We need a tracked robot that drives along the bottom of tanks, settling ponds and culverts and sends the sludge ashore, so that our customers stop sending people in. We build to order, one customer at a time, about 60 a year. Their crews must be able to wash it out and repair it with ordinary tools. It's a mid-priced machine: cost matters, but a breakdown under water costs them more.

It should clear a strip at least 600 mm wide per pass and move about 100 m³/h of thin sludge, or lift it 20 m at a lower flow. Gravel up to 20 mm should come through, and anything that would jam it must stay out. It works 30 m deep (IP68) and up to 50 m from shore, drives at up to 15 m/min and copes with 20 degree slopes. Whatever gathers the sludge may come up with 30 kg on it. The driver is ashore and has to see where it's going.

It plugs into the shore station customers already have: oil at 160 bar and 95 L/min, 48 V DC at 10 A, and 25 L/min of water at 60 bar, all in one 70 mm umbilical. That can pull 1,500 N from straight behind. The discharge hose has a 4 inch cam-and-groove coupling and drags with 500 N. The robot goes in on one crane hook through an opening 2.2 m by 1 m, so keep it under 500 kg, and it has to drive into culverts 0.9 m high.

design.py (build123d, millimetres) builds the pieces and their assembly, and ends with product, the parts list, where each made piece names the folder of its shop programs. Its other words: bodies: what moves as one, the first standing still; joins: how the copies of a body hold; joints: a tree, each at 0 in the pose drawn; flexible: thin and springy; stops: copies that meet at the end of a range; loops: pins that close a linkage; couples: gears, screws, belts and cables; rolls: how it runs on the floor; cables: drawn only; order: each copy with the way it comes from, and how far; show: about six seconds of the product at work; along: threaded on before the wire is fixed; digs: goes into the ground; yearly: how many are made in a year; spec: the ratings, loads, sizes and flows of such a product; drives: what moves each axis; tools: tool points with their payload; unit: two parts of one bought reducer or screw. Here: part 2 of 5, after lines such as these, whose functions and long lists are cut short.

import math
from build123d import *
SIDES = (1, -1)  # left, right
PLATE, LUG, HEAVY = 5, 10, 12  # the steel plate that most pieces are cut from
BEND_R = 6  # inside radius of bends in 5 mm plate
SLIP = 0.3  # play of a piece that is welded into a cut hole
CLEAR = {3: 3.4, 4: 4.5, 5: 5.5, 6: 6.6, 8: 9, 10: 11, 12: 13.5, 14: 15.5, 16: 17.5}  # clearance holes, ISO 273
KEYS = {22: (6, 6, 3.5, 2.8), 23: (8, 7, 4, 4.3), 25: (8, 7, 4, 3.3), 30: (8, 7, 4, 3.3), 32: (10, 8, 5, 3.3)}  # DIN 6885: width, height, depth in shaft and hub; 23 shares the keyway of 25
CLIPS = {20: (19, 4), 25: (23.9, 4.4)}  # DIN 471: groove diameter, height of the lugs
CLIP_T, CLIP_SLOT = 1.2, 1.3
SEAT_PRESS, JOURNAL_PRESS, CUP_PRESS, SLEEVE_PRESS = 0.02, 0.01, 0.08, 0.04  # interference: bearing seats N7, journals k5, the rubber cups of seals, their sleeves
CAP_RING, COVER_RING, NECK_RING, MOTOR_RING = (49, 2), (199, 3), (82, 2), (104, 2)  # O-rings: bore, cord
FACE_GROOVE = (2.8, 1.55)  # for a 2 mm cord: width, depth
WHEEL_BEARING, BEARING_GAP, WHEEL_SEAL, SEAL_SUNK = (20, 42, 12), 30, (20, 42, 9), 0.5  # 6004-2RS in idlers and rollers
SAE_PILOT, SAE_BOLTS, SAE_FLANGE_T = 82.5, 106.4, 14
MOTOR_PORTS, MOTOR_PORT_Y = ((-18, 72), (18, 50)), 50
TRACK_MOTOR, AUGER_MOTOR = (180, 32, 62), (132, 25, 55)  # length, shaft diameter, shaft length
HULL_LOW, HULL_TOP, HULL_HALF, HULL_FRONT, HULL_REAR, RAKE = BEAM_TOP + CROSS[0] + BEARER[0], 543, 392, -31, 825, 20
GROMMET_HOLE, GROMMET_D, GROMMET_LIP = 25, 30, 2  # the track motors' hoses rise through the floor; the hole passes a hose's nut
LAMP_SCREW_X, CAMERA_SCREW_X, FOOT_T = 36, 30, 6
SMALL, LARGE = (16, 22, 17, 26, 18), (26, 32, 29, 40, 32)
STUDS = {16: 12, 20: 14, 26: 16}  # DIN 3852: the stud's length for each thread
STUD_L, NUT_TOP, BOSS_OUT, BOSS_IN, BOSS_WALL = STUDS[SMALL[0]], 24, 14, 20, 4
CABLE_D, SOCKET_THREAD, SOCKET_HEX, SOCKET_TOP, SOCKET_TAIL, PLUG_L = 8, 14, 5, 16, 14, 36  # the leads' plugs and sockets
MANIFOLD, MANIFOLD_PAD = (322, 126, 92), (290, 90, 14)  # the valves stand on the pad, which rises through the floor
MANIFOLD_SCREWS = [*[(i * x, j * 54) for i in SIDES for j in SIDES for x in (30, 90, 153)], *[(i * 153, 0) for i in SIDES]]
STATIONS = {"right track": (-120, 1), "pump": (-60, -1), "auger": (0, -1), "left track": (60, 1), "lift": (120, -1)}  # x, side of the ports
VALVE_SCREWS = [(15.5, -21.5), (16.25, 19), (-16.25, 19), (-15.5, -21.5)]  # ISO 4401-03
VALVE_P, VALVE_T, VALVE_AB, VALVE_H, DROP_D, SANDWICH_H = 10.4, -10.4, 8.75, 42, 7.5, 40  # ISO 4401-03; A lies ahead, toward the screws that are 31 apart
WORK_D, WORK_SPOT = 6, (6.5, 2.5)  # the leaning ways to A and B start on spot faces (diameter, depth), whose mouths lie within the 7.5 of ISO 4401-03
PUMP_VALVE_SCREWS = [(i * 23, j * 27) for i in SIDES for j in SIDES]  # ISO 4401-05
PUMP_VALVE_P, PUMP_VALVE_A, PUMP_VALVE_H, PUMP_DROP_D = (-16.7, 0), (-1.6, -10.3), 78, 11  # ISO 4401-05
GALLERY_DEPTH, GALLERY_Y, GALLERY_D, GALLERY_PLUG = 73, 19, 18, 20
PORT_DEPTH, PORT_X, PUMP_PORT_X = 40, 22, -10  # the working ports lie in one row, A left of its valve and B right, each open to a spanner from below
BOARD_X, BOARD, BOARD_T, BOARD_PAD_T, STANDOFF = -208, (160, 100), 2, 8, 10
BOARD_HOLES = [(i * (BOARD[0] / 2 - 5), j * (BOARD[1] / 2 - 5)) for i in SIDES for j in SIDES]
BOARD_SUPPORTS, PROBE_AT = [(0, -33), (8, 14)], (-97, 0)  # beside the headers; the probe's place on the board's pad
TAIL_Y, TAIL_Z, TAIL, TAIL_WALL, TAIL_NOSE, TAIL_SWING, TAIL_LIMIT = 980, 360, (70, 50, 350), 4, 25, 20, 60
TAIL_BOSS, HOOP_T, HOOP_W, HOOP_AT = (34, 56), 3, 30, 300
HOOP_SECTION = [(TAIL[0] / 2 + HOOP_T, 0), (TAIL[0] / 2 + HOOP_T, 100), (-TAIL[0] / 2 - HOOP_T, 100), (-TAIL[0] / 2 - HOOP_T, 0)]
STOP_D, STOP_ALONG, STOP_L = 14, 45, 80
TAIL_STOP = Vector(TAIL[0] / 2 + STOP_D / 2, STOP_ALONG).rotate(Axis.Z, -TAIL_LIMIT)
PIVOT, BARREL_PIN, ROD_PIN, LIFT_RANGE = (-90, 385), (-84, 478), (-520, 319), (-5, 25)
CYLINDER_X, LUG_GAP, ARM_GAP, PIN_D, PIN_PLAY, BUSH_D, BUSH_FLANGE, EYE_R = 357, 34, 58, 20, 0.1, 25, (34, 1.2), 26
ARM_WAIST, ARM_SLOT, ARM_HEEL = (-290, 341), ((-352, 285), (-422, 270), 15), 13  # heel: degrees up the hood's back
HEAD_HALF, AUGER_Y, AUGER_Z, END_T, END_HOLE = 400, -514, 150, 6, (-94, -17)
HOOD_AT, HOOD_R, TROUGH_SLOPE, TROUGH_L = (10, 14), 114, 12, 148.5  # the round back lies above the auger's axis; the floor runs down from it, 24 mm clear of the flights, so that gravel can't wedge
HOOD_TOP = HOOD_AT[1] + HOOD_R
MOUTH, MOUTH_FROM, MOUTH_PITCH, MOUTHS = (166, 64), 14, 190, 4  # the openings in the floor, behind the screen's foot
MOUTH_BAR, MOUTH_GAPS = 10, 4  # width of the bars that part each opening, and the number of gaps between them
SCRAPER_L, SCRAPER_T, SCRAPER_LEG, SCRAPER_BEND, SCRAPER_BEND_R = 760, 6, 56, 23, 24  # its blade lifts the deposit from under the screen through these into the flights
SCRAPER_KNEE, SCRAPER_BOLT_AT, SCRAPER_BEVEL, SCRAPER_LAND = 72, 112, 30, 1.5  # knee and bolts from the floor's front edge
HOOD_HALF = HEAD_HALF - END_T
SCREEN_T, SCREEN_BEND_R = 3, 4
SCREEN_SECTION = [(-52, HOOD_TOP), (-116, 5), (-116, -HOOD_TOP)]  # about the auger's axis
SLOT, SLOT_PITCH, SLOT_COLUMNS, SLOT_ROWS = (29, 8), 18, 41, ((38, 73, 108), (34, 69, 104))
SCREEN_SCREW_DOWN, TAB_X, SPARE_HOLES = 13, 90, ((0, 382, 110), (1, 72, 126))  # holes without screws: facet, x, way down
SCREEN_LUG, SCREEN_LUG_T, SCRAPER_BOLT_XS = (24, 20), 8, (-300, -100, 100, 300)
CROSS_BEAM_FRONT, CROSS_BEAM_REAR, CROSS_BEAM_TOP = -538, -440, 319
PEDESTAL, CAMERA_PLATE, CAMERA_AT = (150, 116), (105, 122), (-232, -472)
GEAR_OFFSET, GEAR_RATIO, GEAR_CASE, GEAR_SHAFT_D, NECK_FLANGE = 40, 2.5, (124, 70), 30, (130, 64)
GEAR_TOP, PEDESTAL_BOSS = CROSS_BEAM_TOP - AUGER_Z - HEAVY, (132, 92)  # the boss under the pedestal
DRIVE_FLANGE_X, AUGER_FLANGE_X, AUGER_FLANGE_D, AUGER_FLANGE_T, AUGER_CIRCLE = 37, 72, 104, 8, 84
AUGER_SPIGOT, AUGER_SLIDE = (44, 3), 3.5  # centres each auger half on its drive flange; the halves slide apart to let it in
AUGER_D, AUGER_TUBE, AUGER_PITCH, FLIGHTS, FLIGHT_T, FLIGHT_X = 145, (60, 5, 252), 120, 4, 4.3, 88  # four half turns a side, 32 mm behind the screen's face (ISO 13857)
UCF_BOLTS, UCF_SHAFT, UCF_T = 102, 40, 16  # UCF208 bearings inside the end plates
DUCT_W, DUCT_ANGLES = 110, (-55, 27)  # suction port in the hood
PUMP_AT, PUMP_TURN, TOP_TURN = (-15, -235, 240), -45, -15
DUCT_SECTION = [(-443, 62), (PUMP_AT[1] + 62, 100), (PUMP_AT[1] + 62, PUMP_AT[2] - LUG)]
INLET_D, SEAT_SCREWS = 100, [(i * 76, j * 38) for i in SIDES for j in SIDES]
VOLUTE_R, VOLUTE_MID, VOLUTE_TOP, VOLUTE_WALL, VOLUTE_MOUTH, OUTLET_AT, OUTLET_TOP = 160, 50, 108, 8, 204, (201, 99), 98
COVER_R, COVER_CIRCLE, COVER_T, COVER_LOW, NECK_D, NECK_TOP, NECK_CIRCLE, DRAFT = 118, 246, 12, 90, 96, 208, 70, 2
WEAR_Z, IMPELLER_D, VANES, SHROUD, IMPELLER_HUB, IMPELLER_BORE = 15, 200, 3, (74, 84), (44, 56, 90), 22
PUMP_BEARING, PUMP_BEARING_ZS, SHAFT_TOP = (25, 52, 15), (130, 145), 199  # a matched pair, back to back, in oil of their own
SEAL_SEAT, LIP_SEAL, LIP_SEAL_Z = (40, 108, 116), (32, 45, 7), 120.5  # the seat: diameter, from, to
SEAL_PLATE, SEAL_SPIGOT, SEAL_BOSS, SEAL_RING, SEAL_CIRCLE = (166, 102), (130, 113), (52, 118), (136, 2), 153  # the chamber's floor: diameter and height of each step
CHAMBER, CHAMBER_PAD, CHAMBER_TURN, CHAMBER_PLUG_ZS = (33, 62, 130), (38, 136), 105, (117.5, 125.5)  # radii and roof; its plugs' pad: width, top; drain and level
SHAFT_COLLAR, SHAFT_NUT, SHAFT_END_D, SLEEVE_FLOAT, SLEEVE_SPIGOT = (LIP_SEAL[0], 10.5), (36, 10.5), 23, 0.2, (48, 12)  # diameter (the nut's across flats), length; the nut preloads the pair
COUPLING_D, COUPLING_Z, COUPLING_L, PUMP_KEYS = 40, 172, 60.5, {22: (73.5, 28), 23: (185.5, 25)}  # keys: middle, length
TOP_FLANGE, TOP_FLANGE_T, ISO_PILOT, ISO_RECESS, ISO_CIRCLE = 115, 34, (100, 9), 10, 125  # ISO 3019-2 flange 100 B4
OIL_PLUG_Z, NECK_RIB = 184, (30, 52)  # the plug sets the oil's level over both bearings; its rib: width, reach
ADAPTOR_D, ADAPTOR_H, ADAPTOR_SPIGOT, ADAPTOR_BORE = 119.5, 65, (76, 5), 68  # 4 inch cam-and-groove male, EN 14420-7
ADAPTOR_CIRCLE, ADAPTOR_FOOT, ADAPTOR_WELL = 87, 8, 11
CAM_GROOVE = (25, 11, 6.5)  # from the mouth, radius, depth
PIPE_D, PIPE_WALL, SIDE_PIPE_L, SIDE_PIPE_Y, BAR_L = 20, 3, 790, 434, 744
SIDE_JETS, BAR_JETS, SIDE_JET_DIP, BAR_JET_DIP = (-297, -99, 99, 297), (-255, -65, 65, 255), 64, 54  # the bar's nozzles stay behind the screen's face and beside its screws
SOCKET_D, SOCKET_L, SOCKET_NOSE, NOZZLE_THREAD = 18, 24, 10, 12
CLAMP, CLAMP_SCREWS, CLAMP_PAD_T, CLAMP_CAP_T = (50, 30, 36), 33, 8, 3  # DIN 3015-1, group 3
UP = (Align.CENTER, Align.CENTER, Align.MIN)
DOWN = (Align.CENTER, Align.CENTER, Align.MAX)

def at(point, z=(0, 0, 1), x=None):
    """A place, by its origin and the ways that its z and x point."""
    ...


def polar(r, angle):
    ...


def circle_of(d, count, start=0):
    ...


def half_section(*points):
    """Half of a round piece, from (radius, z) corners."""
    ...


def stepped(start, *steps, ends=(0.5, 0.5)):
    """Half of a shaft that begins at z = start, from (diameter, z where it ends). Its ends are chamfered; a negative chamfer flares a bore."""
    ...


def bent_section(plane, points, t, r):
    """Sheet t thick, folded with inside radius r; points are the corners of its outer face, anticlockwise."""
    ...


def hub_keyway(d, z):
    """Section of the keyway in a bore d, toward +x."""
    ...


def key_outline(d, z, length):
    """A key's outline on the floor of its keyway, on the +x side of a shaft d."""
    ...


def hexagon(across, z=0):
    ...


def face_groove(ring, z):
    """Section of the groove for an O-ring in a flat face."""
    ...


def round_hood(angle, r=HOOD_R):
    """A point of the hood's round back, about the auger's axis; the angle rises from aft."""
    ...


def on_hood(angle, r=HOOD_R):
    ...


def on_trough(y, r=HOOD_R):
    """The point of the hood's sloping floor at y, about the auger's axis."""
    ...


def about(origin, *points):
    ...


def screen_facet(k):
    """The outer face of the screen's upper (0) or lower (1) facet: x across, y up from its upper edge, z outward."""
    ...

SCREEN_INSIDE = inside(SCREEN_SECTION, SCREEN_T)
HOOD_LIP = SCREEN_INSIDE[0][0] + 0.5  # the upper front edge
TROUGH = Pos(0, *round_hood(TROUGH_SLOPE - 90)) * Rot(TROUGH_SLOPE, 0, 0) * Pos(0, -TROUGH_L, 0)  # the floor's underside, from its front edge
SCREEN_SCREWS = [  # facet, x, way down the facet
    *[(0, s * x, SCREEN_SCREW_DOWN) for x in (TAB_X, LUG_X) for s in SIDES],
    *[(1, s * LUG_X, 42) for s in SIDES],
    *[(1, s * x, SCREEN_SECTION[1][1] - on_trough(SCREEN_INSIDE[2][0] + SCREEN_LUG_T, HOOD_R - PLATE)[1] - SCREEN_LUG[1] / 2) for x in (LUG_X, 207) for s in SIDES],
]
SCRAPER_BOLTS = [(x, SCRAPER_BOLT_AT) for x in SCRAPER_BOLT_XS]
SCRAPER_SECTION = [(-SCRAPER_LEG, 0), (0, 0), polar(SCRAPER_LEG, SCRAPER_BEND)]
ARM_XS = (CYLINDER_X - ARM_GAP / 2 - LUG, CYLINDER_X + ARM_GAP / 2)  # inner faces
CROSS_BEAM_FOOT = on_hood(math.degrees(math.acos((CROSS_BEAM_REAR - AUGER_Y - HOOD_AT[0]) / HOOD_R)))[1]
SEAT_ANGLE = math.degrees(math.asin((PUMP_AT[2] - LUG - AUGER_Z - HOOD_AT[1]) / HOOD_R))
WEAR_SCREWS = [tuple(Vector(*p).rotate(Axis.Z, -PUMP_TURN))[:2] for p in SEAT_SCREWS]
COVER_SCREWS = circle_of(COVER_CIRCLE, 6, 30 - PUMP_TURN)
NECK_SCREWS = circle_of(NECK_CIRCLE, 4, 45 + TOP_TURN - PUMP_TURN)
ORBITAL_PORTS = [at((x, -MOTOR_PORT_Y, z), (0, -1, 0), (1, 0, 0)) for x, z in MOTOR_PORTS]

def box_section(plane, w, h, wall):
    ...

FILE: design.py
def manifold_ports():
    """Tapped mouths by name: (place, thread). The valves stand on z = 0; the pressure gallery lies aft of the return gallery."""
    length, width, _ = MANIFOLD
    ports = {"pump return": (at((STATIONS["right track"][0], -width / 2, -GALLERY_DEPTH), (0, -1, 0), (1, 0, 0)), LARGE[0])}
    for s, name in zip(SIDES, ("return", "supply")):
        ports[name] = (at((s * length / 2, -s * GALLERY_Y, -GALLERY_DEPTH), (s, 0, 0), (0, 1, 0)), LARGE[0])
        ports[name + " end plug"] = (at((s * length / 2, s * GALLERY_Y, -GALLERY_DEPTH), (s, 0, 0), (0, 0, 1)), GALLERY_PLUG)
    for name, (x, side) in STATIONS.items():
        offsets, size = ((PUMP_PORT_X,), LARGE) if name == "pump" else ((PORT_X, -PORT_X), SMALL)
        for letter, offset in zip("AB", offsets):
            ports[f"{name} {letter}"] = (at((x + offset, side * width / 2, -PORT_DEPTH), (0, side, 0), (1, 0, 0)), size[0])
    return ports


def manifold_passages():
    """Drilled oil ways: (mouth, diameter, depth)."""
    (length, width, _), ports, lean = MANIFOLD, manifold_ports(), math.degrees(math.atan2(GALLERY_Y, GALLERY_DEPTH))
    ways = [(at((s * length / 2, t * GALLERY_Y, -GALLERY_DEPTH), (s, 0, 0)), GALLERY_D, length / 2 + 2) for s in SIDES for t in SIDES]
    ways.append((ports["pump return"][0], GALLERY_D, width / 2 - GALLERY_Y + 2))
    for name, (x, side) in STATIONS.items():
        if name == "pump":
            d, work_d, drops, works = PUMP_DROP_D, PUMP_DROP_D, [(PUMP_VALVE_P[0], lean)], [PUMP_VALVE_A]
        else:
            d, work_d, drops, works = DROP_D, WORK_D, [(VALVE_P, lean), (VALVE_T, -lean)], [(0, -VALVE_AB), (0, VALVE_AB)]
        ways += [(Pos(x + offset, 0, 0) * Rot(angle, 0, 0), d, GALLERY_DEPTH - 1) for offset, angle in drops]
        for letter, (offset, y) in zip("AB", works):
            port = ports[f"{name} {letter}"][0]
            rise = Vector(x + offset - port.position.X, 0, PORT_DEPTH)
            ways += [(at((x + offset, y, 0), rise), work_d, round(rise.length + 0.5, 1)), (port, d, width / 2 - side * y + d / 2 + 1.5)]
    return ways


THREAD_SPARE, VALVE_THREAD_L, SHOULDER_THREAD_L = 5, {5: 13, 6: 16}, 14


def make_manifold():
    length, width, height = MANIFOLD
    with BuildPart() as block:
        with BuildSketch():
            RectangleRounded(*MANIFOLD_PAD[:2], 6)
        extrude(amount=-MANIFOLD_PAD[2])
        with Locations((0, 0, -MANIFOLD_PAD[2])):
            Box(length, width, height - MANIFOLD_PAD[2], align=DOWN)
            with Locations(MANIFOLD_SCREWS):
                Hole(3, SHOULDER_THREAD_L)
        for mouth, d, depth in manifold_passages():
            with Locations(mouth):
                Hole(d / 2, depth)
        with Locations([mouth for mouth, d, _ in manifold_passages() if d == WORK_D]):
            Hole(WORK_SPOT[0] / 2, WORK_SPOT[1])
        for mouth, thread in manifold_ports().values():
            with Locations(mouth):
                Hole(thread / 2, STUDS[thread] + THREAD_SPARE)
        for name, (x, _) in STATIONS.items():
            d, screws = (6, PUMP_VALVE_SCREWS) if name == "pump" else (5, VALVE_SCREWS)
            with Locations((x, 0)), Locations(screws):
                Hole(d / 2, VALVE_THREAD_L[d])
    return block.part


def make_board_pad():
    with BuildPart() as pad:
        with BuildSketch():
            Rectangle(BOARD[0] - 2, BOARD[1] - 22)
            with Locations([(x, 0) for x, y in BOARD_HOLES if y > 0]):
                SlotCenterToCenter(2 * BOARD_HOLES[0][1], 12, rotation=90)
            with Locations((PROBE_AT[0] + 10, PROBE_AT[1])):
                RectangleRounded(40, 30, 5)
            with Locations(BOARD_HOLES + BOARD_SUPPORTS):
                Circle(1.5, mode=Mode.SUBTRACT)
            with Locations(PROBE_AT):
                Circle(2.5, mode=Mode.SUBTRACT)
        extrude(amount=BOARD_PAD_T)
    return pad.part


def make_driver_board():
    with BuildPart() as board:
        with BuildSketch():
            Rectangle(*BOARD)
            with Locations(BOARD_HOLES):
                Circle(1.6, mode=Mode.SUBTRACT)
        extrude(amount=BOARD_T)
    return board.part


TAIL_STOPS = [(s * TAIL_STOP.X, TAIL_STOP.Y) for s in SIDES]


def make_tail_lug():
    root = HULL_REAR + PLATE - TAIL_Y
    with BuildPart() as lug:
        with BuildSketch() as outline:
            Polygon((-80, root), (80, root), (75, 8), (20, 30), (-20, 30), (-75, 8), align=None)
            fillet(outline.vertices().filter_by_position(Axis.Y, 0, 40), 15)
            Circle(PIN_D / 2, mode=Mode.SUBTRACT)
            with Locations(TAIL_STOPS):
                Circle((STOP_D + SLIP) / 2, mode=Mode.SUBTRACT)
            with Locations((0, root / 2)):  # mud falls through
                Circle(35, mode=Mode.SUBTRACT)
        extrude(amount=LUG)
    return lug.part


def make_tail_stop():
    with BuildPart() as stop:
        Cylinder(STOP_D / 2, STOP_L)
    return stop.part


def make_tail_arm():
    with BuildPart() as arm:
        extrude(box_section(Plane.XZ.offset(TAIL_NOSE), *TAIL[:2], TAIL_WALL), amount=TAIL_NOSE + TAIL[2], dir=(0, 1, 0))
        Hole((TAIL_BOSS[0] + SLIP) / 2)
    return arm.part


def make_tail_boss():
    with BuildPart() as boss:
        revolve(stepped(0, TAIL_BOSS))
        revolve(stepped(0, (PIN_D, TAIL_BOSS[1]), ends=(-0.5, -0.5)), mode=Mode.SUBTRACT)
    return boss.part


def make_tail_hoop():
    with BuildPart() as hoop:
        extrude(bent_section(Plane.XZ, HOOP_SECTION, HOOP_T, HOOP_T), amount=HOOP_W / 2, both=True)
    return hoop.part


# ---------------------------------------------------------------- water jets


def spray_pipe(length, jets):
    """Lies along z; the jets point to +x."""
    with BuildPart() as pipe:
        with BuildSketch():
            Circle(PIPE_D / 2)
            Circle(PIPE_D / 2 - PIPE_WALL, mode=Mode.SUBTRACT)
        extrude(amount=length / 2, both=True)
        with Locations([at((0, 0, s * length / 2), (0, 0, s)) for s in SIDES]):
            Hole(SMALL[0] / 2, STUD_L + 5)
        with Locations([at((0, 0, z), (1, 0, 0)) for z in jets]):
            Cylinder(SOCKET_NOSE / 2, PIPE_D, align=UP, mode=Mode.SUBTRACT)
    return pipe.part


def make_side_pipe():
    return spray_pipe(SIDE_PIPE_L, SIDE_JETS)


def make_spray_bar():
    return spray_pipe(BAR_L, BAR_JETS)


def make_nozzle_socket():
    with BuildPart() as socket:
        revolve(stepped(-4, (SOCKET_NOSE - 0.2, 0), (SOCKET_D, SOCKET_L)))
        revolve(stepped(-4, (6, SOCKET_L - 15), (NOZZLE_THREAD, SOCKET_L), ends=(0, 0)), mode=Mode.SUBTRACT)
    return socket.part


def clamp_outline(hole):
    with BuildSketch() as outline:
        RectangleRounded(*CLAMP[:2], 5)
        with GridLocations(CLAMP_SCREWS, 0, 2, 1):
            Circle(hole / 2, mode=Mode.SUBTRACT)
    return outline.sketch


def make_clamp_pad():
    with BuildPart() as pad:
        extrude(clamp_outline(6), amount=CLAMP_PAD_T)
    return pad.part


# ---------------------------------------------------------------- head; hood, screen, end plates and duct are drawn about the auger's axis

GEAR_WINDOW = (NECK_FLANGE[0] + 4, 53, -12)  # width, rear edge in degrees, front edge


def hood_window(x, width, start, end):
    """What is cut from the hood's round back between two angles."""
    with BuildSketch(Plane.YZ.offset(x - width / 2)) as sector:
        Polygon(HOOD_AT, *[round_hood(a, 2 * HOOD_R) for a in (start, (start + end) / 2, end)], align=None)
    return sector.sketch


def make_hood():
    inner, heel = HOOD_R - PLATE, TROUGH_SLOPE - 90
    lip, inner_lip = (tuple((TROUGH * Pos(0, 0, z)).position)[1:] for z in (0, PLATE))
    with BuildPart() as hood:
        with BuildSketch(Plane.YZ):
            with BuildLine():
                Polyline(round_hood(90), (HOOD_LIP, HOOD_TOP), (HOOD_LIP, HOOD_TOP - PLATE), round_hood(90, inner))
                ThreePointArc(*[round_hood(a, inner) for a in (90, 0, heel)])
                Polyline(round_hood(heel, inner), inner_lip, lip, round_hood(heel))
                ThreePointArc(*[round_hood(a) for a in (heel, 0, 90)])
            make_face()
        extrude(amount=HOOD_HALF, both=True)
        extrude(hood_window(PUMP_AT[0], DUCT_W, *DUCT_ANGLES), amount=DUCT_W, dir=(1, 0, 0), mode=Mode.SUBTRACT)
        extrude(hood_window(0, GEAR_WINDOW[0], GEAR_WINDOW[1], 90), amount=GEAR_WINDOW[0], dir=(1, 0, 0), mode=Mode.SUBTRACT)
        with Locations((0, GEAR_WINDOW[2], 0)):
            Box(GEAR_WINDOW[0], HOOD_AT[0] - GEAR_WINDOW[2], HOOD_TOP, align=(Align.CENTER, Align.MIN, Align.MIN), mode=Mode.SUBTRACT)
        with BuildSketch(Plane(TROUGH)):
            with Locations((0, MOUTH_FROM + MOUTH[1] / 2)), GridLocations(MOUTH_PITCH, 0, MOUTHS, 1):
                RectangleRounded(*MOUTH, 8)
                with GridLocations((MOUTH[0] + MOUTH_BAR) / MOUTH_GAPS, 0, MOUTH_GAPS - 1, 1):
                    Rectangle(MOUTH_BAR, MOUTH[1], mode=Mode.SUBTRACT)
            with Locations(SCRAPER_BOLTS):
                Circle(CLEAR[8] / 2)
        extrude(amount=PLATE, mode=Mode.SUBTRACT)
    return hood.part


def make_end_plate():
    with BuildPart() as plate:
        with BuildSketch() as outline:
            with BuildLine():
                Polyline(round_hood(90), (HOOD_LIP, HOOD_TOP), *SCREEN_INSIDE[:2], on_trough(SCREEN_INSIDE[2][0]), round_hood(TROUGH_SLOPE - 90))
                ThreePointArc(*[round_hood(a) for a in (TROUGH_SLOPE - 90, 0, 90)])
            make_face()
            fillet(outline.vertices().sort_by_distance(SCREEN_INSIDE[1])[0], SCREEN_BEND_R + 2)
            with GridLocations(UCF_BOLTS, UCF_BOLTS, 2, 2):
                Circle(CLEAR[14] / 2, mode=Mode.SUBTRACT)
            with Locations(END_HOLE):
                Circle(3, mode=Mode.SUBTRACT)
        extrude(amount=END_T, dir=(0, 0, 1))
    return plate.part


def make_screen():
    holes = [*SCREEN_SCREWS, *[(facet, s * x, down) for facet, x, down in SPARE_HOLES for s in SIDES]]
    with BuildPart() as screen:
        extrude(bent_section(Plane.YZ, SCREEN_SECTION, SCREEN_T, SCREEN_BEND_R), amount=HEAD_HALF, both=True)
        for k, rows in enumerate(SLOT_ROWS):
            with BuildSketch(screen_facet(k)):
                with Locations([(0, -row) for row in rows]), GridLocations(SLOT_PITCH, 0, SLOT_COLUMNS, 1):
                    SlotOverall(*SLOT, rotation=90)
                with Locations([(x, -down) for facet, x, down in holes if facet == k]):
                    Circle(CLEAR[6] / 2)
            extrude(amount=-SCREEN_T, mode=Mode.SUBTRACT)
    return screen.part


def make_screen_lug():
    with BuildPart() as lug:
        Box(*SCREEN_LUG, SCREEN_LUG_T, align=UP)
        Hole(3)
    return lug.part


TAB_HOLE = Plane.YZ.location.inverse() * screen_facet(0).location * Pos(HEAVY / 2, -SCREEN_SCREW_DOWN, -SCREEN_T)


def make_screen_tab():
    """Hangs under the hood's lip; one edge lies against the screen."""
    inward, under = -Plane(TAB_HOLE).z_dir, HOOD_TOP - PLATE
    down, mouth = inward.rotate(Axis.Z, -90), TAB_HOLE.position - Vector(0, 0, HEAVY / 2)
    top = mouth + down * ((under - mouth.Y) / down.Y)
    with BuildPart() as tab:
        with BuildSketch():
            Polygon(top, mouth + down * 10, mouth + down * 10 + inward * 14, top + Vector(26, 0), align=None)
        extrude(amount=HEAVY, dir=(0, 0, 1))
        with Locations(TAB_HOLE):
            Hole(3)
    return tab.part


def make_scraper():
    """Lies on its blade's upper face, about its knee, with the edge toward -y; the bevel is the edge's clearance over the ground."""
    edge, run = -SCRAPER_LEG, (SCRAPER_T - SCRAPER_LAND) / math.tan(math.radians(SCRAPER_BEVEL))
    with BuildPart() as scraper:
        extrude(bent_section(Plane.YZ, SCRAPER_SECTION, SCRAPER_T, SCRAPER_BEND_R), amount=SCRAPER_L / 2, both=True)
        with BuildSketch(Plane.YZ):
            Polygon((edge, SCRAPER_LAND), (edge + run, SCRAPER_T), (edge, SCRAPER_T), align=None)
        extrude(amount=SCRAPER_L / 2, both=True, mode=Mode.SUBTRACT)
        with Locations(Rot(SCRAPER_BEND, 0, 0)), Locations(about((0, SCRAPER_KNEE), *SCRAPER_BOLTS)):
            Hole(CLEAR[8] / 2)
    return scraper.part


def make_arm_plate():
    """Drawn about its pivot; its foot lies on the hood."""
    eye, waist, heel, shoulder, crown = about(PIVOT, ROD_PIN, ARM_WAIST, on_hood(ARM_HEEL), on_hood(55), on_hood(90))
    front, back = eye[0] - EYE_R, EYE_R - 2
    with BuildPart() as arm:
        with BuildSketch():
            with BuildLine():
                ThreePointArc(polar(back, -58), polar(back, 30), polar(back, 118))
                ThreePointArc(polar(back, 118), waist, (eye[0], eye[1] + EYE_R))
                RadiusArc((eye[0], eye[1] + EYE_R), (front, eye[1]), -EYE_R)
                Polyline((front, eye[1]), (front, crown[1]), crown)
                ThreePointArc(crown, shoulder, heel)
                Line(heel, polar(back, -58))
            make_face()
            with Locations((0, 0), eye):
                Circle(PIN_D / 2, mode=Mode.SUBTRACT)
            SlotArc(Edge.make_line(*about(PIVOT, *ARM_SLOT[:2])), ARM_SLOT[2], mode=Mode.SUBTRACT)
        extrude(amount=LUG, dir=(0, 0, 1))
    return arm.part


def plain_plate(length, width, t):
    with BuildPart() as plate:
        Box(length, width, t, align=UP)
    return plate.part


def make_arm_web():
    return plain_plate(ARM_GAP, 220, PLATE)


def make_cross_beam_front():
    return plain_plate(2 * ARM_XS[0], CROSS_BEAM_TOP - AUGER_Z - HOOD_TOP, PLATE)


def make_cross_beam_rear():
    return plain_plate(2 * ARM_XS[0], CROSS_BEAM_TOP - CROSS_BEAM_FOOT, PLATE)


def make_pedestal():
    with BuildPart() as pedestal:
        with BuildSketch():
            with Locations((0, CROSS_BEAM_FRONT + PEDESTAL[1] / 2 - AUGER_Y - GEAR_OFFSET)):
                RectangleRounded(*PEDESTAL, 3)
            Circle(SAE_PILOT / 2, mode=Mode.SUBTRACT)  # SAE A flange
            with GridLocations(SAE_BOLTS, 0, 2, 1):
                Circle(CLEAR[12] / 2, mode=Mode.SUBTRACT)
        extrude(amount=HEAVY)
    return pedestal.part


def make_pedestal_boss():
    with BuildPart() as boss:
        with BuildSketch():
            with Locations((0, (CROSS_BEAM_FRONT + PLATE + CROSS_BEAM_REAR) / 2 - AUGER_Y - GEAR_OFFSET)):
                RectangleRounded(*PEDESTAL_BOSS, 6)
            Circle(SAE_PILOT / 2, mode=Mode.SUBTRACT)
            with GridLocations(SAE_BOLTS, 0, 2, 1):
                Circle(CLEAR[12] / 2, mode=Mode.SUBTRACT)
        extrude(amount=HEAVY)
    return boss.part


def make_pedestal_cheek():
    """Closes the cross beam beside the gearbox's window, so that the pump draws through screen and mouths only."""
    (front, top), (rear, foot) = about((AUGER_Y, AUGER_Z), (CROSS_BEAM_FRONT + PLATE, CROSS_BEAM_TOP), (CROSS_BEAM_REAR, CROSS_BEAM_FOOT))
    with BuildPart() as cheek:
        with BuildSketch():
            with BuildLine():
                Polyline((rear, foot), (rear, top), (front, top), (front, HOOD_TOP), round_hood(90))
                ThreePointArc(round_hood(90), round_hood(75), (rear, foot))
            make_face()
        extrude(amount=PLATE, dir=(0, 0, 1))
    return cheek.part


def make_camera_plate():
    with BuildPart() as plate:
        with BuildSketch():
            with Locations((0, CROSS_BEAM_FRONT + CAMERA_PLATE[1] / 2 - CAMERA_AT[1])):
                RectangleRounded(*CAMERA_PLATE, 3)
            with GridLocations(2 * CAMERA_SCREW_X, 0, 2, 1):
                Circle(2.5, mode=Mode.SUBTRACT)
        extrude(amount=PLATE)
    return plate.part


def make_duct_side():
    foot, knee, top = about((AUGER_Y, AUGER_Z), *DUCT_SECTION)
    toe = math.degrees(math.atan2(foot[1] - HOOD_AT[1], foot[0] - HOOD_AT[0])) - 4
    with BuildPart() as side:
        with BuildSketch() as outline:
            with BuildLine():
                Polyline(round_hood(toe), (knee[0] + 6, knee[1] - 6), (top[0] + 6, top[1]), round_hood(SEAT_ANGLE))
                ThreePointArc(*[round_hood(a) for a in (SEAT_ANGLE, 0, toe)])
            make_face()
            fillet(outline.vertices().sort_by_distance(knee)[0], 16)
        extrude(amount=PLATE, dir=(0, 0, 1))
    return side.part


def make_duct_floor():
    with BuildPart() as floor:
        extrude(bent_section(Plane.YZ, about((AUGER_Y, AUGER_Z), *DUCT_SECTION), PLATE, BEND_R), amount=DUCT_W / 2, both=True)
    return floor.part


SEAT_BEVEL = 4  # height of the bevel under the seat's front edge, which lies on the hood


def make_pump_seat():
    heel, half = on_hood(SEAT_ANGLE)[0] - PUMP_AT[1], DUCT_W / 2 + 2 * PLATE
    front = heel - SEAT_BEVEL * math.tan(math.radians(SEAT_ANGLE))
    with BuildPart() as seat:
        with BuildSketch() as outline:
            Polygon((-half, front), (half, front), (96, -55), (96, 55), (half, 80), (-half, 80), (-96, 55), (-96, -55), align=None)
            fillet(outline.vertices().filter_by_position(Axis.Y, -60, 90), 15)
            Circle(INLET_D / 2, mode=Mode.SUBTRACT)
            with Locations(SEAT_SCREWS):
                Circle(CLEAR[10] / 2, mode=Mode.SUBTRACT)
        extrude(amount=LUG)
        with BuildSketch(Plane.YZ):
            Polygon((front, 0), (heel, 0), (front, SEAT_BEVEL), align=None)
        extrude(amount=2 * half, both=True, mode=Mode.SUBTRACT)
    return seat.part


def make_auger_tube():
    d, wall, length = AUGER_TUBE
    with BuildPart() as tube:
        Cylinder(d / 2, length, align=UP)
        Hole(d / 2 - wall)
    return tube.part


def make_auger_flange():
    with BuildPart() as flange:
        Cylinder(AUGER_FLANGE_D / 2, AUGER_FLANGE_T, align=UP)
        revolve(stepped(0, (AUGER_SPIGOT[0], AUGER_FLANGE_T), ends=(-0.5, 0)), mode=Mode.SUBTRACT)
        with PolarLocations(AUGER_CIRCLE / 2, 4, 45):
            Hole(4)
    return flange.part


STUB_X = AUGER_FLANGE_X + AUGER_FLANGE_T + AUGER_TUBE[2]


def make_auger_stub():
    d, wall, _ = AUGER_TUBE
    with BuildPart() as stub:
        revolve(stepped(-20, (d - 2 * wall - 0.4, 0), (d, 6), (UCF_SHAFT - 0.02, HOOD_HALF - AUGER_SLIDE - 0.5 - STUB_X), ends=(1, 1)))
    return stub.part


def make_drive_flange():
    face = AUGER_FLANGE_X - DRIVE_FLANGE_X
    length = face + AUGER_SPIGOT[1]
    with BuildPart() as flange:
        revolve(stepped(0, (50, face - AUGER_FLANGE_T), (AUGER_FLANGE_D, face), (AUGER_SPIGOT[0] - 0.05, length)))
        revolve(stepped(0, (GEAR_SHAFT_D, length), ends=(-0.8, -0.8)), mode=Mode.SUBTRACT)
        extrude(hub_keyway(GEAR_SHAFT_D, 0), amount=length, mode=Mode.SUBTRACT)
        with PolarLocations(AUGER_CIRCLE / 2, 4, 45):
            Hole(CLEAR[8] / 2)
    return flange.part


def flight(left_hand, inner=AUGER_TUBE[0] / 2 + 0.2, outer=AUGER_D / 2):
    """Half a turn of the screw from +x, less the gap that the butt weld fills."""
    with BuildPart() as half_turn:
        with BuildLine():
            Helix(AUGER_PITCH, AUGER_PITCH * 178 / 360, inner, lefthand=left_hand)
        with BuildSketch(Plane.XZ):
            with Locations((inner, 0)):
                Rectangle(outer - inner, FLIGHT_T, align=(Align.MIN, Align.CENTER))
        sweep(is_frenet=True)
    return half_turn.part


def make_left_flight():
    """The auger's front turns down and under, so a right-hand screw on the left sweeps to the middle."""
    return flight(left_hand=False)


def make_right_flight():
    return flight(left_hand=True)


# ---------------------------------------------------------------- slurry pump


def volute_ring(r, low, high, corner):
    """Half section of the casing, or of the room in it, with draft from the parting."""
    with BuildSketch(Plane.XZ) as ring:
        Polygon((0, low), (r - 3, low), (r, VOLUTE_MID), (r - 3, high), (0, high), align=None)
        fillet([v for v in ring.vertices() if abs(v.X - r + 3) < 0.01], corner)
    return ring.sketch


def outlet_cup(r, top, draft):
    with BuildPart() as cup:
        with BuildSketch(Plane.XZ):
            with BuildLine():
                RadiusArc((0, VOLUTE_MID - r), (r, VOLUTE_MID), -r)
                Polyline((r, VOLUTE_MID), (r - (top - VOLUTE_MID) * math.tan(math.radians(draft)), top), (0, top), (0, VOLUTE_MID - r))
            make_face()
        revolve()
    return Pos(*OUTLET_AT, 0) * cup.part


def lugged_flange(z):
    with BuildSketch(Plane.XY.offset(z)) as outline:
        Circle(COVER_R + 1)
        with Locations(COVER_SCREWS):
            Circle(14)
    return outline.sketch


DISCHARGE = at((0, OUTLET_AT[1], VOLUTE_MID), (1, 0, 0), (0, 1, 0))


def volute_outside(stock=0):
    with BuildPart() as casing:
        revolve(volute_ring(VOLUTE_R, 7, 100, 32))
        revolve(half_section((0, -stock), (102, -stock), (104, 10), (0, 10)))  # foot
        extrude(lugged_flange(88), amount=VOLUTE_TOP + stock - 88, taper=DRAFT)
        with Locations(DISCHARGE):
            Cylinder(41, OUTLET_AT[0], align=UP)
        add(outlet_cup(60, OUTLET_TOP + stock, DRAFT))
        with BuildSketch(Plane.XY.offset(80)):  # rib along the discharge
            with Locations((OUTLET_AT[0] / 2 + 10, OUTLET_AT[1])):
                SlotOverall(OUTLET_AT[0] / 2, 13)
        extrude(amount=OUTLET_TOP - 2 - 80, taper=2 * DRAFT)
    return casing.part

def volute_room(outlet_top):
    throat = ADAPTOR_BORE / 2
    with BuildPart() as room:
        revolve(volute_ring(VOLUTE_R - VOLUTE_WALL, WEAR_Z + 2, SHROUD[1], 24))
        with Locations(DISCHARGE):
            Cylinder(32, OUTLET_AT[0], align=UP)
        add(outlet_cup(47, VOLUTE_MID + 4, 0))
        with Locations(OUTLET_AT):
            add(revolve(half_section((0, VOLUTE_MID + 4), (47, VOLUTE_MID + 4), (throat, VOLUTE_MID + 26), (throat, outlet_top), (0, outlet_top)), mode=Mode.PRIVATE))
    return room.part


COVER_THREAD_L, ADAPTOR_THREAD_L = 18, 16
OUTLET = Pos(*OUTLET_AT, OUTLET_TOP)
ADAPTOR_SCREWS = circle_of(ADAPTOR_CIRCLE, 6, 30)


def make_volute():
    with BuildPart() as volute:
        add(volute_outside())
        add(volute_room(OUTLET_TOP), mode=Mode.SUBTRACT)
        revolve(stepped(0, (INLET_D, WEAR_Z), (IMPELLER_D, VOLUTE_MID), (VOLUTE_MOUTH, VOLUTE_TOP), ends=(0, -1)), mode=Mode.SUBTRACT)
        with Locations(OUTLET):
            Hole(ADAPTOR_SPIGOT[0] / 2, ADAPTOR_SPIGOT[1] + 1)
            with Locations(ADAPTOR_SCREWS):
                Hole(3, ADAPTOR_THREAD_L)
        with Locations([(*p, VOLUTE_TOP) for p in COVER_SCREWS]):
            Hole(4, COVER_THREAD_L)
        with Locations(WEAR_SCREWS):
            Cylinder(CLEAR[10] / 2, WEAR_Z, align=UP, mode=Mode.SUBTRACT)
    return volute.part


def make_wear_plate():
    with BuildPart() as plate:
        Cylinder(IMPELLER_D / 2 - 0.25, HEAVY, align=UP)
        Hole(INLET_D / 2)
        with Locations(WEAR_SCREWS):
            Hole(5)
    return plate.part


VANE_Z = WEAR_Z + HEAVY + 1


def impeller_blank(stock=0):
    """Semi-open, with vanes that trail a clockwise turn."""
    (low, high), (hub_d, hub_low, hub_high), r = SHROUD, IMPELLER_HUB, IMPELLER_D / 2 - 1 + stock
    lean = stock / 4
    with BuildPart() as impeller:
        revolve(half_section((0, hub_low - stock), (hub_d / 2 - 2, hub_low - stock), (hub_d / 2, low - 6), (hub_d / 2 + 8, low), (r + lean, low), (r, high + stock),
                             (hub_d / 2 + stock + lean, high + stock), (hub_d / 2 + stock, hub_high + stock), (0, hub_high + stock)))
        with BuildSketch(Plane.XY.offset(low)):
            with PolarLocations(0, VANES):
                SlotArc(Edge.make_three_point_arc(polar(44, 0), polar(67, 48), polar(91, 90)), 11)
        extrude(amount=low - VANE_Z + stock, dir=(0, 0, -1), taper=DRAFT)
        fillet([edge for edge in impeller.edges().filter_by_position(Axis.Z, low - 0.1, low + 0.1) if math.hypot(edge.arc_center.X, edge.arc_center.Y) > 1], 2.2)
    return impeller.part


def make_impeller():
    _, low, high = IMPELLER_HUB
    with BuildPart() as impeller:
        add(impeller_blank())
        revolve(stepped(low, (IMPELLER_BORE, high), ends=(0, -0.5)), mode=Mode.SUBTRACT)
        extrude(hub_keyway(IMPELLER_BORE, low), amount=high - low, mode=Mode.SUBTRACT)
    return impeller.part


COVER_STOCK = 2.5


def cover_hollow():
    """Half section of what the core leaves under the cover: the room over the impeller, and the oil chamber round the lip seal's boss."""
    (boss, wall, roof), ledge, under = CHAMBER, VOLUTE_TOP - COVER_STOCK, LIP_SEAL_Z - SEAL_SUNK
    with BuildSketch(Plane.XZ) as hollow:
        Polygon((0, COVER_LOW - 5), (90, COVER_LOW - 5), (87, ledge), (wall, ledge), (wall - 1, roof), (boss + 1, roof), (boss, under), (0, under), align=None)
        fillet(hollow.vertices().group_by(Axis.Y)[-1], 4)
        fillet(hollow.vertices().sort_by_distance((87, ledge))[0], 2.5)
    return hollow.sketch


def cover_blank(stock=0):
    face, top, spigot, lean = VOLUTE_TOP - stock, VOLUTE_TOP + COVER_T, VOLUTE_MOUTH / 2 - 0.05 + stock, stock / 3
    with BuildPart() as cover:
        extrude(lugged_flange(face), amount=COVER_T + stock, taper=DRAFT)
        revolve(half_section((0, top), (99, top), (96, top + 6), (68, top + 10), (65, top + 15), (NECK_D / 2 + 3, top + 17), (NECK_D / 2, top + 21),
                             (NECK_D / 2 - 2, NECK_TOP + stock), (0, NECK_TOP + stock)))
        revolve(half_section((0, face), (spigot + lean, face), (spigot, COVER_LOW - stock), (0, COVER_LOW - stock)))
        for turn in (45, 135):  # ribs
            with BuildSketch(Plane.XY.offset(top + 3)):
                SlotOverall(176, 11, rotation=turn)
            extrude(amount=11, taper=12)
        with BuildSketch(Plane.XY.offset(top + 8)):  # the oil plug's rib
            with PolarLocations(NECK_RIB[1] - 10, 1, TOP_TURN - PUMP_TURN - 90):
                RectangleRounded(20, NECK_RIB[0], 5)
        extrude(amount=NECK_TOP + stock - top - 8, taper=1.5)
        with BuildSketch(Plane.XY.offset(face)):  # the pad of the chamber's plugs
            with PolarLocations((COVER_R + 2 + NECK_D / 2) / 2 - 4, 1, CHAMBER_TURN):
                RectangleRounded(COVER_R + 10 - NECK_D / 2, CHAMBER_PAD[0], 3)
        extrude(amount=CHAMBER_PAD[1] - face, taper=1.5)
    return cover.part


OIL_PLUG = Rot(0, 0, TOP_TURN - PUMP_TURN) * at((0, 1 - NECK_RIB[1], OIL_PLUG_Z), (0, -1, 0), (1, 0, 0))
CHAMBER_PLUGS = [Rot(0, 0, CHAMBER_TURN) * at((COVER_R + 1.5, s * 8, z), (1, 0, 0), (0, 1, 0)) for s, z in zip(SIDES, CHAMBER_PLUG_ZS)]
SEAL_SCREWS = circle_of(SEAL_CIRCLE, 6, CHAMBER_TURN + 30)
NECK_THREAD_L, SEAL_THREAD_L, PLUG_THREAD_L, PLUG_WAY, COVER_GROOVE = 20, 14, 10, (8.5, 66), (96, 4.15)  # the plugs' ways: diameter, depth; groove: from, width


def make_pump_cover():
    with BuildPart() as cover:
        add(cover_blank())
        revolve(cover_hollow(), mode=Mode.SUBTRACT)
        with BuildSketch(Plane.XZ), Locations((COVER_RING[0] / 2, COVER_GROOVE[0])):
            Rectangle(COVER_RING[1], COVER_GROOVE[1], align=Align.MIN)
        revolve(mode=Mode.SUBTRACT)
        revolve(stepped(COVER_LOW, (SEAL_PLATE[0] + 2, VOLUTE_TOP), (SEAL_SPIGOT[0], SEAL_SPIGOT[1] + 1), (LIP_SEAL[1], LIP_SEAL_Z + LIP_SEAL[2]), (42, PUMP_BEARING_ZS[0]),
                        (PUMP_BEARING[1], NECK_TOP), ends=(0, -1)), mode=Mode.SUBTRACT)
        with Locations((0, 0, LIP_SEAL_Z - SEAL_SUNK)):  # lead-in for the lip seal
            Cone(LIP_SEAL[1] / 2 + 0.8, LIP_SEAL[1] / 2, 0.8, align=UP, mode=Mode.SUBTRACT)
        with Locations(COVER_SCREWS):
            Hole(CLEAR[8] / 2)
        with Locations([(*p, NECK_TOP) for p in NECK_SCREWS]):
            Hole(4, NECK_THREAD_L)
        with Locations([(*p, VOLUTE_TOP) for p in SEAL_SCREWS]):
            Cylinder(2.5, SEAL_THREAD_L, align=UP, mode=Mode.SUBTRACT)
        with Locations(OIL_PLUG):
            Hole(5, NECK_D / 3)
        with Locations(CHAMBER_PLUGS):
            Hole(PLUG_WAY[0] / 2, PLUG_WAY[1])
            Hole(5, PLUG_THREAD_L)
    return cover.part


def make_seal_plate():
    (d, low), (seat_d, seat_low, seat_top) = SEAL_PLATE, SEAL_SEAT
    with BuildPart() as plate:
        revolve(stepped(low, (d, VOLUTE_TOP), (SEAL_SPIGOT[0] - 0.1, SEAL_SPIGOT[1]), SEAL_BOSS))
        chamfer(plate.edges().filter_by_position(Axis.Z, SEAL_SPIGOT[1], SEAL_SPIGOT[1]).sort_by(SortBy.LENGTH)[-1], 0.8)
        revolve(stepped(low, (seat_d + 12, seat_low - 1), (seat_d, seat_top), (PUMP_BEARING[0] + 7, SEAL_BOSS[1]), ends=(-2, -0.5)), mode=Mode.SUBTRACT)
        chamfer(plate.edges().filter_by_position(Axis.Z, seat_low - 1, seat_low - 1).filter_by(GeomType.CIRCLE).sort_by(SortBy.LENGTH)[0], 1)
        extrude(face_groove(SEAL_RING, VOLUTE_TOP), amount=-FACE_GROOVE[1], mode=Mode.SUBTRACT)
        with Locations(SEAL_SCREWS):
            Hole(CLEAR[5] / 2)
    return plate.part


RING_PLACES = [at((0, s * TOP_FLANGE / 2, TOP_FLANGE_T / 2), (0, s, 0), (1, 0, 0)) for s in SIDES]
RING_THREAD_L, SCREW_WELL = 14, (15, 9)


def make_motor_flange():
    with BuildPart() as flange:
        Box(TOP_FLANGE, TOP_FLANGE, TOP_FLANGE_T, align=UP)
        fillet(flange.edges().filter_by(Axis.Z), 6)
        revolve(stepped(0, (SLEEVE_SPIGOT[0], TOP_FLANGE_T - ISO_RECESS), (ISO_PILOT[0], TOP_FLANGE_T), ends=(0, -0.5)), mode=Mode.SUBTRACT)
        with Locations([(*p, TOP_FLANGE_T - ISO_RECESS) for p in circle_of(NECK_CIRCLE, 4, 45)]):
            CounterBoreHole(CLEAR[8] / 2, SCREW_WELL[0] / 2, SCREW_WELL[1])
        with Locations(circle_of(ISO_CIRCLE, 4, 45)):
            Hole(5)
        extrude(face_groove(NECK_RING, 0), amount=FACE_GROOVE[1], mode=Mode.SUBTRACT)
        extrude(face_groove(MOTOR_RING, TOP_FLANGE_T), amount=-FACE_GROOVE[1], mode=Mode.SUBTRACT)
        with Locations(RING_PLACES):
            Hole(4, RING_THREAD_L)
    return flange.part


SHAFT_LOW, SHAFT_THREAD_L, SHAFT_RELIEF = IMPELLER_HUB[1] + 1, 26, (22.7, 2.5)  # the relief of the nut's M25 x 1.5: diameter, width
NUT_Z = PUMP_BEARING_ZS[1] + PUMP_BEARING[2]


def make_pump_shaft():
    d, lower, relief = PUMP_BEARING[0], PUMP_BEARING_ZS[0], NUT_Z - 1
    with BuildPart() as shaft:
        revolve(stepped(SHAFT_LOW, (IMPELLER_BORE - 0.02, IMPELLER_HUB[2]), (d + JOURNAL_PRESS, lower - SHAFT_COLLAR[1]), (SHAFT_COLLAR[0], lower),
                        (d + JOURNAL_PRESS, relief), (SHAFT_RELIEF[0], relief + SHAFT_RELIEF[1]), (d, COUPLING_Z), (SHAFT_END_D - 0.03, SHAFT_TOP)))
        chamfer(shaft.edges().filter_by(GeomType.CIRCLE).group_by(SortBy.RADIUS)[-1].sort_by(Axis.Z)[0], 1.5)  # leads the collar into the lip seal
        for size, (z, length) in PUMP_KEYS.items():
            extrude(key_outline(size, z, length), amount=KEYS[size][1], mode=Mode.SUBTRACT)
        with Locations(at((0, 0, SHAFT_LOW), (0, 0, -1))):
            Hole(4, SHAFT_THREAD_L)
    return shaft.part


def make_coupling():
    with BuildPart() as coupling:
        revolve(stepped(0, (COUPLING_D, COUPLING_L)))
        revolve(stepped(0, (SHAFT_END_D, SHAFT_TOP - COUPLING_Z), (PUMP_BEARING[0], COUPLING_L), ends=(-0.3, -0.8)), mode=Mode.SUBTRACT)
        extrude(hub_keyway(PUMP_BEARING[0], 0), amount=COUPLING_L, mode=Mode.SUBTRACT)
    return coupling.part


OIL_RECESS, OIL_HOLE, OIL_WALL = (48, 14), 8, 2.5  # behind the oil plug: diameter, width
OIL_HOLES = [at((*p, OIL_PLUG_Z - NUT_Z), (*p, 0)) for p in circle_of(OIL_RECESS[0], 4)]


def make_bearing_sleeve():
    """Centres the motor flange, which holds it over the bearings. Oil passes its recess and cross holes however it is turned."""
    fit, shoulder, middle = PUMP_BEARING[1] - 0.06, NECK_TOP - NUT_Z - SLEEVE_FLOAT, OIL_PLUG_Z - NUT_Z
    with BuildPart() as sleeve:
        revolve(stepped(0, (fit, middle - OIL_RECESS[1] / 2), (OIL_RECESS[0], middle + OIL_RECESS[1] / 2), (fit, shoulder), (SLEEVE_SPIGOT[0] - 0.06, shoulder + SLEEVE_SPIGOT[1])))
        Hole(OIL_RECESS[0] / 2 - OIL_WALL)
        with Locations(OIL_HOLES):
            Hole(OIL_HOLE / 2, 2 * OIL_WALL)
    return sleeve.part


def make_outlet_adaptor():
    (spigot, depth), r, throat = ADAPTOR_SPIGOT, ADAPTOR_D / 2, ADAPTOR_BORE / 2
    with BuildPart() as adaptor:
        revolve(stepped(-depth, (spigot - 0.1, 0), (ADAPTOR_D - 4, 12), (ADAPTOR_D, ADAPTOR_H), ends=(1, 1.5)))
        with Locations((0, 0, ADAPTOR_H - CAM_GROOVE[0])):  # the cams' groove
            Torus(r + CAM_GROOVE[1] - CAM_GROOVE[2], CAM_GROOVE[1], mode=Mode.SUBTRACT)
        revolve(half_section((0, -depth), (throat, -depth), (throat, 5), (50, 25), (50, ADAPTOR_H), (0, ADAPTOR_H)), mode=Mode.SUBTRACT)
        extrude(face_groove(MOTOR_RING, 0), amount=FACE_GROOVE[1], mode=Mode.SUBTRACT)
        with Locations([(*p, 25) for p in ADAPTOR_SCREWS]):
            CounterBoreHole(CLEAR[6] / 2, ADAPTOR_WELL / 2, 25 - ADAPTOR_FOOT)
    return adaptor.part


# ---------------------------------------------------------------- bought parts

SPANNERS = {5: (8, 3.5, 4.7), 6: (10, 4, 5.2), 8: (13, 5.3, 6.8), 10: (16, 6.4, 8.4), 14: (21, 8.8, 12.8), 16: (24, 10, 14.8)}  # across flats, head, nut
SOCKETS = {5: (8.5, 4), 6: (10, 5), 8: (13, 6), 10: (16, 8), 12: (18, 10)}  # head diameter, key


def hexagon_head(across, height):
    with BuildPart() as head:
        extrude(hexagon(across), amount=height)
        revolve(stepped(0, (across * 1.16, height), ends=(across * 0.09, across * 0.09)), mode=Mode.INTERSECT)
    return head.part


def make_hex_screw(d, length):
    with BuildPart() as screw:
        add(hexagon_head(*SPANNERS[d][:2]))
        revolve(stepped(-length, (d, 0), ends=(0.6, 0)))
    return screw.part


def make_cap_screw(d, length):
    with BuildPart() as screw:
        revolve(stepped(-length, (d, 0), (SOCKETS[d][0], d), ends=(0.6, 0.08 * d)))
        extrude(hexagon(SOCKETS[d][1], d / 2), amount=d, mode=Mode.SUBTRACT)
    return screw.part


def make_countersunk_screw(d, length):
    with BuildPart() as screw:
        revolve(half_section((0, -length), (d / 2, -length), (d / 2, -0.62 * d), (1.12 * d, 0), (0, 0)))
        extrude(hexagon(d / 2 + 1), amount=-0.4 * d, mode=Mode.SUBTRACT)
    return screw.part


def make_pan_screw(d, length, head_d, head_h):
    with BuildPart() as screw:
        revolve(stepped(-length, (d, 0), (head_d, head_h), ends=(0.3, head_h / 2)))
        with Locations((0, 0, head_h)), PolarLocations(0, 2, angular_range=180):
            Box(d, d / 5, head_h, mode=Mode.SUBTRACT)
    return screw.part


def make_nut(d):
    with BuildPart() as nut:
        add(hexagon_head(SPANNERS[d][0], SPANNERS[d][2]))
        Hole(d / 2)
    return nut.part


def make_lock_nut(d):
    across, _, height = SPANNERS[d]
    with BuildPart() as nut:
        add(hexagon_head(across, height))
        revolve(stepped(height, (0.94 * across, height + 0.3 * d), ends=(0, 0.1 * d)))
        Hole(d / 2)
    return nut.part


def make_o_ring(size):
    with BuildPart() as ring:
        Torus(sum(size) / 2, size[1] / 2)
    return ring.part


def make_ring(bore, outside, width):
    with BuildPart() as ring:
        Cylinder(outside / 2, width, align=UP)
        Hole(bore / 2)
    return ring.part


def make_rod(d, length):
    with BuildPart() as rod:
        revolve(stepped(-length, (d, 0)))
    return rod.part


def make_inner_ring(size):
    return make_ring(size[0], size[0] + 0.32 * (size[1] - size[0]), size[2])


def make_outer_ring(size):
    """With its balls and seals, which lie a little deep."""
    bore, outside, width = size
    with BuildPart() as ring:
        add(make_ring(bore + 0.32 * (outside - bore) + 0.1, outside, width))
        with Locations((0, 0, 0), (0, 0, width)):
            Cylinder(outside / 2 - 0.14 * (outside - bore), 0.6, mode=Mode.SUBTRACT)
    return ring.part


def make_circlip(d):
    groove, lug = CLIPS[d]
    with BuildPart() as clip:
        with BuildSketch():
            with Locations((0, 0.5)):
                Circle(groove / 2 + 2.2)
            with Locations((-3.9, -groove / 2 - lug / 2 + 1), (3.9, -groove / 2 - lug / 2 + 1)):
                Circle(2.2)
                Circle(1, mode=Mode.SUBTRACT)
            Circle(groove / 2, mode=Mode.SUBTRACT)
            Rectangle(3.6, groove, align=(Align.CENTER, Align.MAX), mode=Mode.SUBTRACT)
        extrude(amount=CLIP_T)
    return clip.part


def make_bore_circlip(size):
    groove, _, t, width, lug = size
    with BuildPart() as clip:
        with BuildSketch():
            Circle(groove / 2)
            with Locations((0, -0.2 * width)):
                Circle(groove / 2 - 0.8 * width, mode=Mode.SUBTRACT)
            with Locations([polar(groove / 2 - lug + 2.5, -90 + 16 * s) for s in SIDES]):
                Circle(2.5)
                Circle(1.25, mode=Mode.SUBTRACT)
            Rectangle(7.6, groove, align=(Align.CENTER, Align.MAX), mode=Mode.SUBTRACT)
        extrude(amount=t)
    return clip.part


def make_cassette_seal(size):
    """The case with its lips; z = 0 faces the sludge."""
    lips, outside, width = size[0] / 2 + 1.55, (size[1] + CUP_PRESS) / 2, size[2]
    with BuildPart() as seal:
        revolve(half_section((outside - 2, 0), (outside, 0), (outside, width), (lips, width), (lips, 1.5), (outside - 2, 1.5)))
    return seal.part


def make_seal_sleeve(size):
    """The hardened sleeve that the lips run on, with the flange that makes a labyrinth before them."""
    bore, rim, width = (size[0] - SLEEVE_PRESS) / 2, size[1] / 2 - 2.5, size[2]
    with BuildPart() as sleeve:
        revolve(half_section((bore, 0), (rim, 0), (rim, 1), (size[0] / 2 + 1.5, 1), (size[0] / 2 + 1.5, width), (bore, width)))
    return sleeve.part


def make_shaft_nut():
    across, height = SHAFT_NUT
    with BuildPart() as nut:
        Cylinder(16.5, 1, align=UP)  # bears on the inner ring only
        with Locations((0, 0, 1)):
            add(hexagon_head(across, height - 1))
        Hole(PUMP_BEARING[0] / 2)
    return nut.part


def make_key(d):
    with BuildPart() as key:
        with BuildSketch():
            SlotOverall(PUMP_KEYS[d][1], KEYS[d][0])
        extrude(amount=KEYS[d][1])
        chamfer(key.faces().sort_by(Axis.Z)[0].edges() + key.faces().sort_by(Axis.Z)[-1].edges(), 0.3)
    return key.part


def make_standoff(length):
    with BuildPart() as standoff:
        extrude(hexagon(5.5), amount=length)
        Cylinder(1.5, 6, align=DOWN)
        with Locations((0, 0, length)):
            Hole(1.5, 7)
    return standoff.part


def make_plug(d, collar, height=3):
    with BuildPart() as plug:
        revolve(stepped(-STUDS[d], (d, 0), (collar, height)))
        extrude(hexagon(min(d / 2, 12), height), amount=-d / 2, mode=Mode.SUBTRACT)
    return plug.part


def make_taper_plug():
    with BuildPart() as plug:
        revolve(stepped(-7, (10, 1)))
        extrude(hexagon(5, 1), amount=-4, mode=Mode.SUBTRACT)
    return plug.part


def make_breather():
    """A hollow stud under a hexagon, in which a sintered disc lies sunk."""
    d = LARGE[0]
    with BuildPart() as breather:
        add(hexagon_head(32, 9))
        revolve(stepped(-STUDS[d], (d, 0), ends=(0.5, 0)))
        revolve(stepped(-STUDS[d], (19, 4), ends=(-0.5, 0)), mode=Mode.SUBTRACT)
        with Locations((0, 0, 9)):
            Hole(13, 2)
    return breather.part


def make_hose_grommet():
    """Stands on the underside of the plate that it lies in. Its slit is a knife cut, which the hole holds shut."""
    with BuildPart() as grommet:
        revolve(stepped(-GROMMET_LIP, (GROMMET_D, 0), (GROMMET_HOLE, PLATE), (GROMMET_D, PLATE + GROMMET_LIP), ends=(1.2, 1.2)))
        Hole(SMALL[2] / 2)
    return grommet.part


def make_gland():
    with BuildPart() as gland:
        revolve(stepped(-6, (16, 0), (15, 9), (17.5, 21), ends=(0.5, 3)))
        add(hexagon_head(18, 5))
        extrude(hexagon(18, 9), amount=7)
        Hole(CABLE_D / 2 + 0.25)
    return gland.part


def make_wall_socket():
    """With a key in its mouth; its lead is potted into the tail."""
    with BuildPart() as socket:
        revolve(stepped(-SOCKET_TAIL, (12, -6), (16, 0), (SOCKET_THREAD, SOCKET_TOP), ends=(1, 0.5)))
        add(hexagon_head(19, SOCKET_HEX))
        with BuildSketch(Plane.XY.offset(SOCKET_TOP)):
            Circle(5)
            with Locations((5, 0)):
                Rectangle(3, 2, mode=Mode.SUBTRACT)
        extrude(amount=-8, mode=Mode.SUBTRACT)
    return socket.part


def make_lead_plug():
    """Stands on its socket's origin."""
    with BuildPart() as plug:
        revolve(stepped(SOCKET_HEX + 1, (19, SOCKET_TOP + 4), (14, PLUG_L - 8), (11.5, PLUG_L), ends=(1, 1)))
        Cylinder(SOCKET_THREAD / 2, SOCKET_TOP, align=UP, mode=Mode.SUBTRACT)
        with BuildSketch(Plane.XY.offset(SOCKET_TOP)):
            Circle(4.9)
            with Locations((5, 0)):
                Rectangle(3.2, 2.2, mode=Mode.SUBTRACT)
        extrude(amount=-7)
    return plug.part


def make_relief_valve():
    with BuildPart() as valve:
        revolve(stepped(-STUD_L, (SMALL[0], 0), (19, 18), ends=(0.8, 1.5)))
        add(hexagon_head(SMALL[1], 7))
        with Locations((0, 0, 6)):
            Hole(5, STUD_L + 6)
        with Locations(at((0, 0, 12), (1, 0, 0))):  # outlets behind the poppet
            Hole(3.5)
    return valve.part


def hose_stud(size):
    """Stud adaptor and swivel nut."""
    thread, across = size[:2]
    with BuildPart() as stud:
        revolve(stepped(-STUDS[thread], (thread, 0), (thread - 4, NUT_TOP), ends=(0.8, 0)))
        add(hexagon_head(across, 7))
        with Locations((0, 0, 9)):
            add(hexagon_head(across - 3, 12))
    return stud.part


def ferrule(size, neck):
    """A crimped sleeve on its tail, from z = 0; the hose enters from +z."""
    thread, _, hose, length, _ = size
    with BuildPart() as sleeve:
        revolve(stepped(-neck, (thread - 4, 0), (hose + 4, length), ends=(0, 0.8)))
        with Locations((0, 0, length)):
            Hole(hose / 2 + 0.25, length - 5)
    return sleeve.part


def hose_mouth(size, kind):
    """Where the hose leaves its end fitting, along z; a tee has an elbow's mouth and one on its run."""
    _, _, _, length, r = size
    if kind == "elbow":
        return at((r + 4 + length, 0, NUT_TOP + r), (1, 0, 0), (0, 1, 0))
    return Pos(0, 0, NUT_TOP + length + (2 * r if kind == "run" else 0))


def make_straight_end(size):
    with BuildPart() as end:
        add(hose_stud(size))
        with Locations((0, 0, NUT_TOP)):
            add(ferrule(size, 1))
        Hole(size[0] / 2 - 4)
    return end.part


def make_elbow_end(size):
    thread, _, _, length, r = size
    with BuildPart() as end:
        add(hose_stud(size))
        with Locations(hose_mouth(size, "elbow") * Pos(0, 0, -length)):
            add(ferrule(size, 4))
            Cylinder(thread / 2 - 4, 12, mode=Mode.SUBTRACT)
        with Locations((0, 0, NUT_TOP)):
            Hole(thread / 2 - 4, NUT_TOP + STUDS[thread])
        with BuildSketch(Plane.XY.offset(NUT_TOP)):
            Circle(thread / 2 - 2)
            Circle(thread / 2 - 4, mode=Mode.SUBTRACT)
        revolve(axis=Axis((r, 0, NUT_TOP), (0, 1, 0)), revolution_arc=90)
    return end.part


def make_tee_end(size):
    thread, _, _, length, r = size
    with BuildPart() as end:
        add(hose_stud(size))
        with Locations((0, 0, NUT_TOP)):
            Box(thread + 4, thread, r + thread / 2, align=UP)
        with Locations([hose_mouth(size, kind) * Pos(0, 0, -length) for kind in ("elbow", "run")]):
            add(ferrule(size, r))
            Cylinder(thread / 2 - 4.5, 2 * r + 8, mode=Mode.SUBTRACT)
        Hole(thread / 2 - 4)
    return end.part


def sae_flange(z=0):
    with BuildSketch(Plane.XY.offset(z)) as outline:
        with BuildLine():
            Polyline(polar(46, 54), (SAE_BOLTS / 2 + 7.6, 10.5))
            RadiusArc((SAE_BOLTS / 2 + 7.6, 10.5), (SAE_BOLTS / 2 + 7.6, -10.5), 13)
            Line((SAE_BOLTS / 2 + 7.6, -10.5), polar(46, -54))
            RadiusArc(polar(46, -54), (0, -46), 46)
            RadiusArc((0, 46), polar(46, 54), 46)
            mirror(about=Plane.YZ)
        make_face()
    return outline.sketch


def shaft_room(d, start):
    """The bore of a motor, with room for the shaft's thrust collar."""
    return stepped(start, (d + 3.1, 19.95), (d + 14.1, 35.05), (d + 3.1, 50.05), ends=(0, 0))


def make_orbital_motor(size):
    length, shaft, _ = size
    with BuildPart() as motor:
        extrude(sae_flange(), amount=SAE_FLANGE_T, dir=(0, 0, 1))
        revolve(stepped(-6, (SAE_PILOT - 0.05, 0), (76, 70), (88, length - 36), (86.5, length - 35), (88, length - 18), (86, length - 16.5), (88, length), ends=(1, 1.5)))
        with BuildSketch(Plane.XZ.offset(MOTOR_PORT_Y)):  # port pad
            SlotArc(Edge.make_line(*MOTOR_PORTS), 32)
        extrude(amount=-30)
        with Locations((0, 0, 44)):  # rating plate
            Box(39, 22, 36, align=(Align.MIN, Align.CENTER, Align.CENTER))
        with Locations((0, 0, length)):
            Cylinder(8, 5, align=UP)  # drain plug
            with PolarLocations(34, 7, 90):  # the end cover's bolts on their washers
                Cylinder(7.8, 1.5, align=UP)
                with Locations((0, 0, 1.5)):
                    add(hexagon_head(13, 6.5))
        extrude(hexagon(6, length + 5), amount=-4, mode=Mode.SUBTRACT)
        with GridLocations(SAE_BOLTS, 0, 2, 1):
            Cylinder(CLEAR[12] / 2, SAE_FLANGE_T, align=UP, mode=Mode.SUBTRACT)
        with Locations(ORBITAL_PORTS):
            Hole(SMALL[0] / 2, STUD_L + 2)
        revolve(shaft_room(shaft, -6), mode=Mode.SUBTRACT)
    return motor.part


def motor_shaft(d, length, key):
    """Points to -z from the motor's flange, with the key that it is sold with."""
    with BuildPart() as shaft:
        revolve(stepped(-length, (d - 0.02, -9), (d + 3, 20), (d + 14, 35), (d + 3, 50), ends=(1, 0)))
        extrude(key_outline(d, key / 2 + 3 - length, key), amount=KEYS[d][1])
    return shaft.part


def make_track_motor_shaft():
    return motor_shaft(*TRACK_MOTOR[1:], 40)
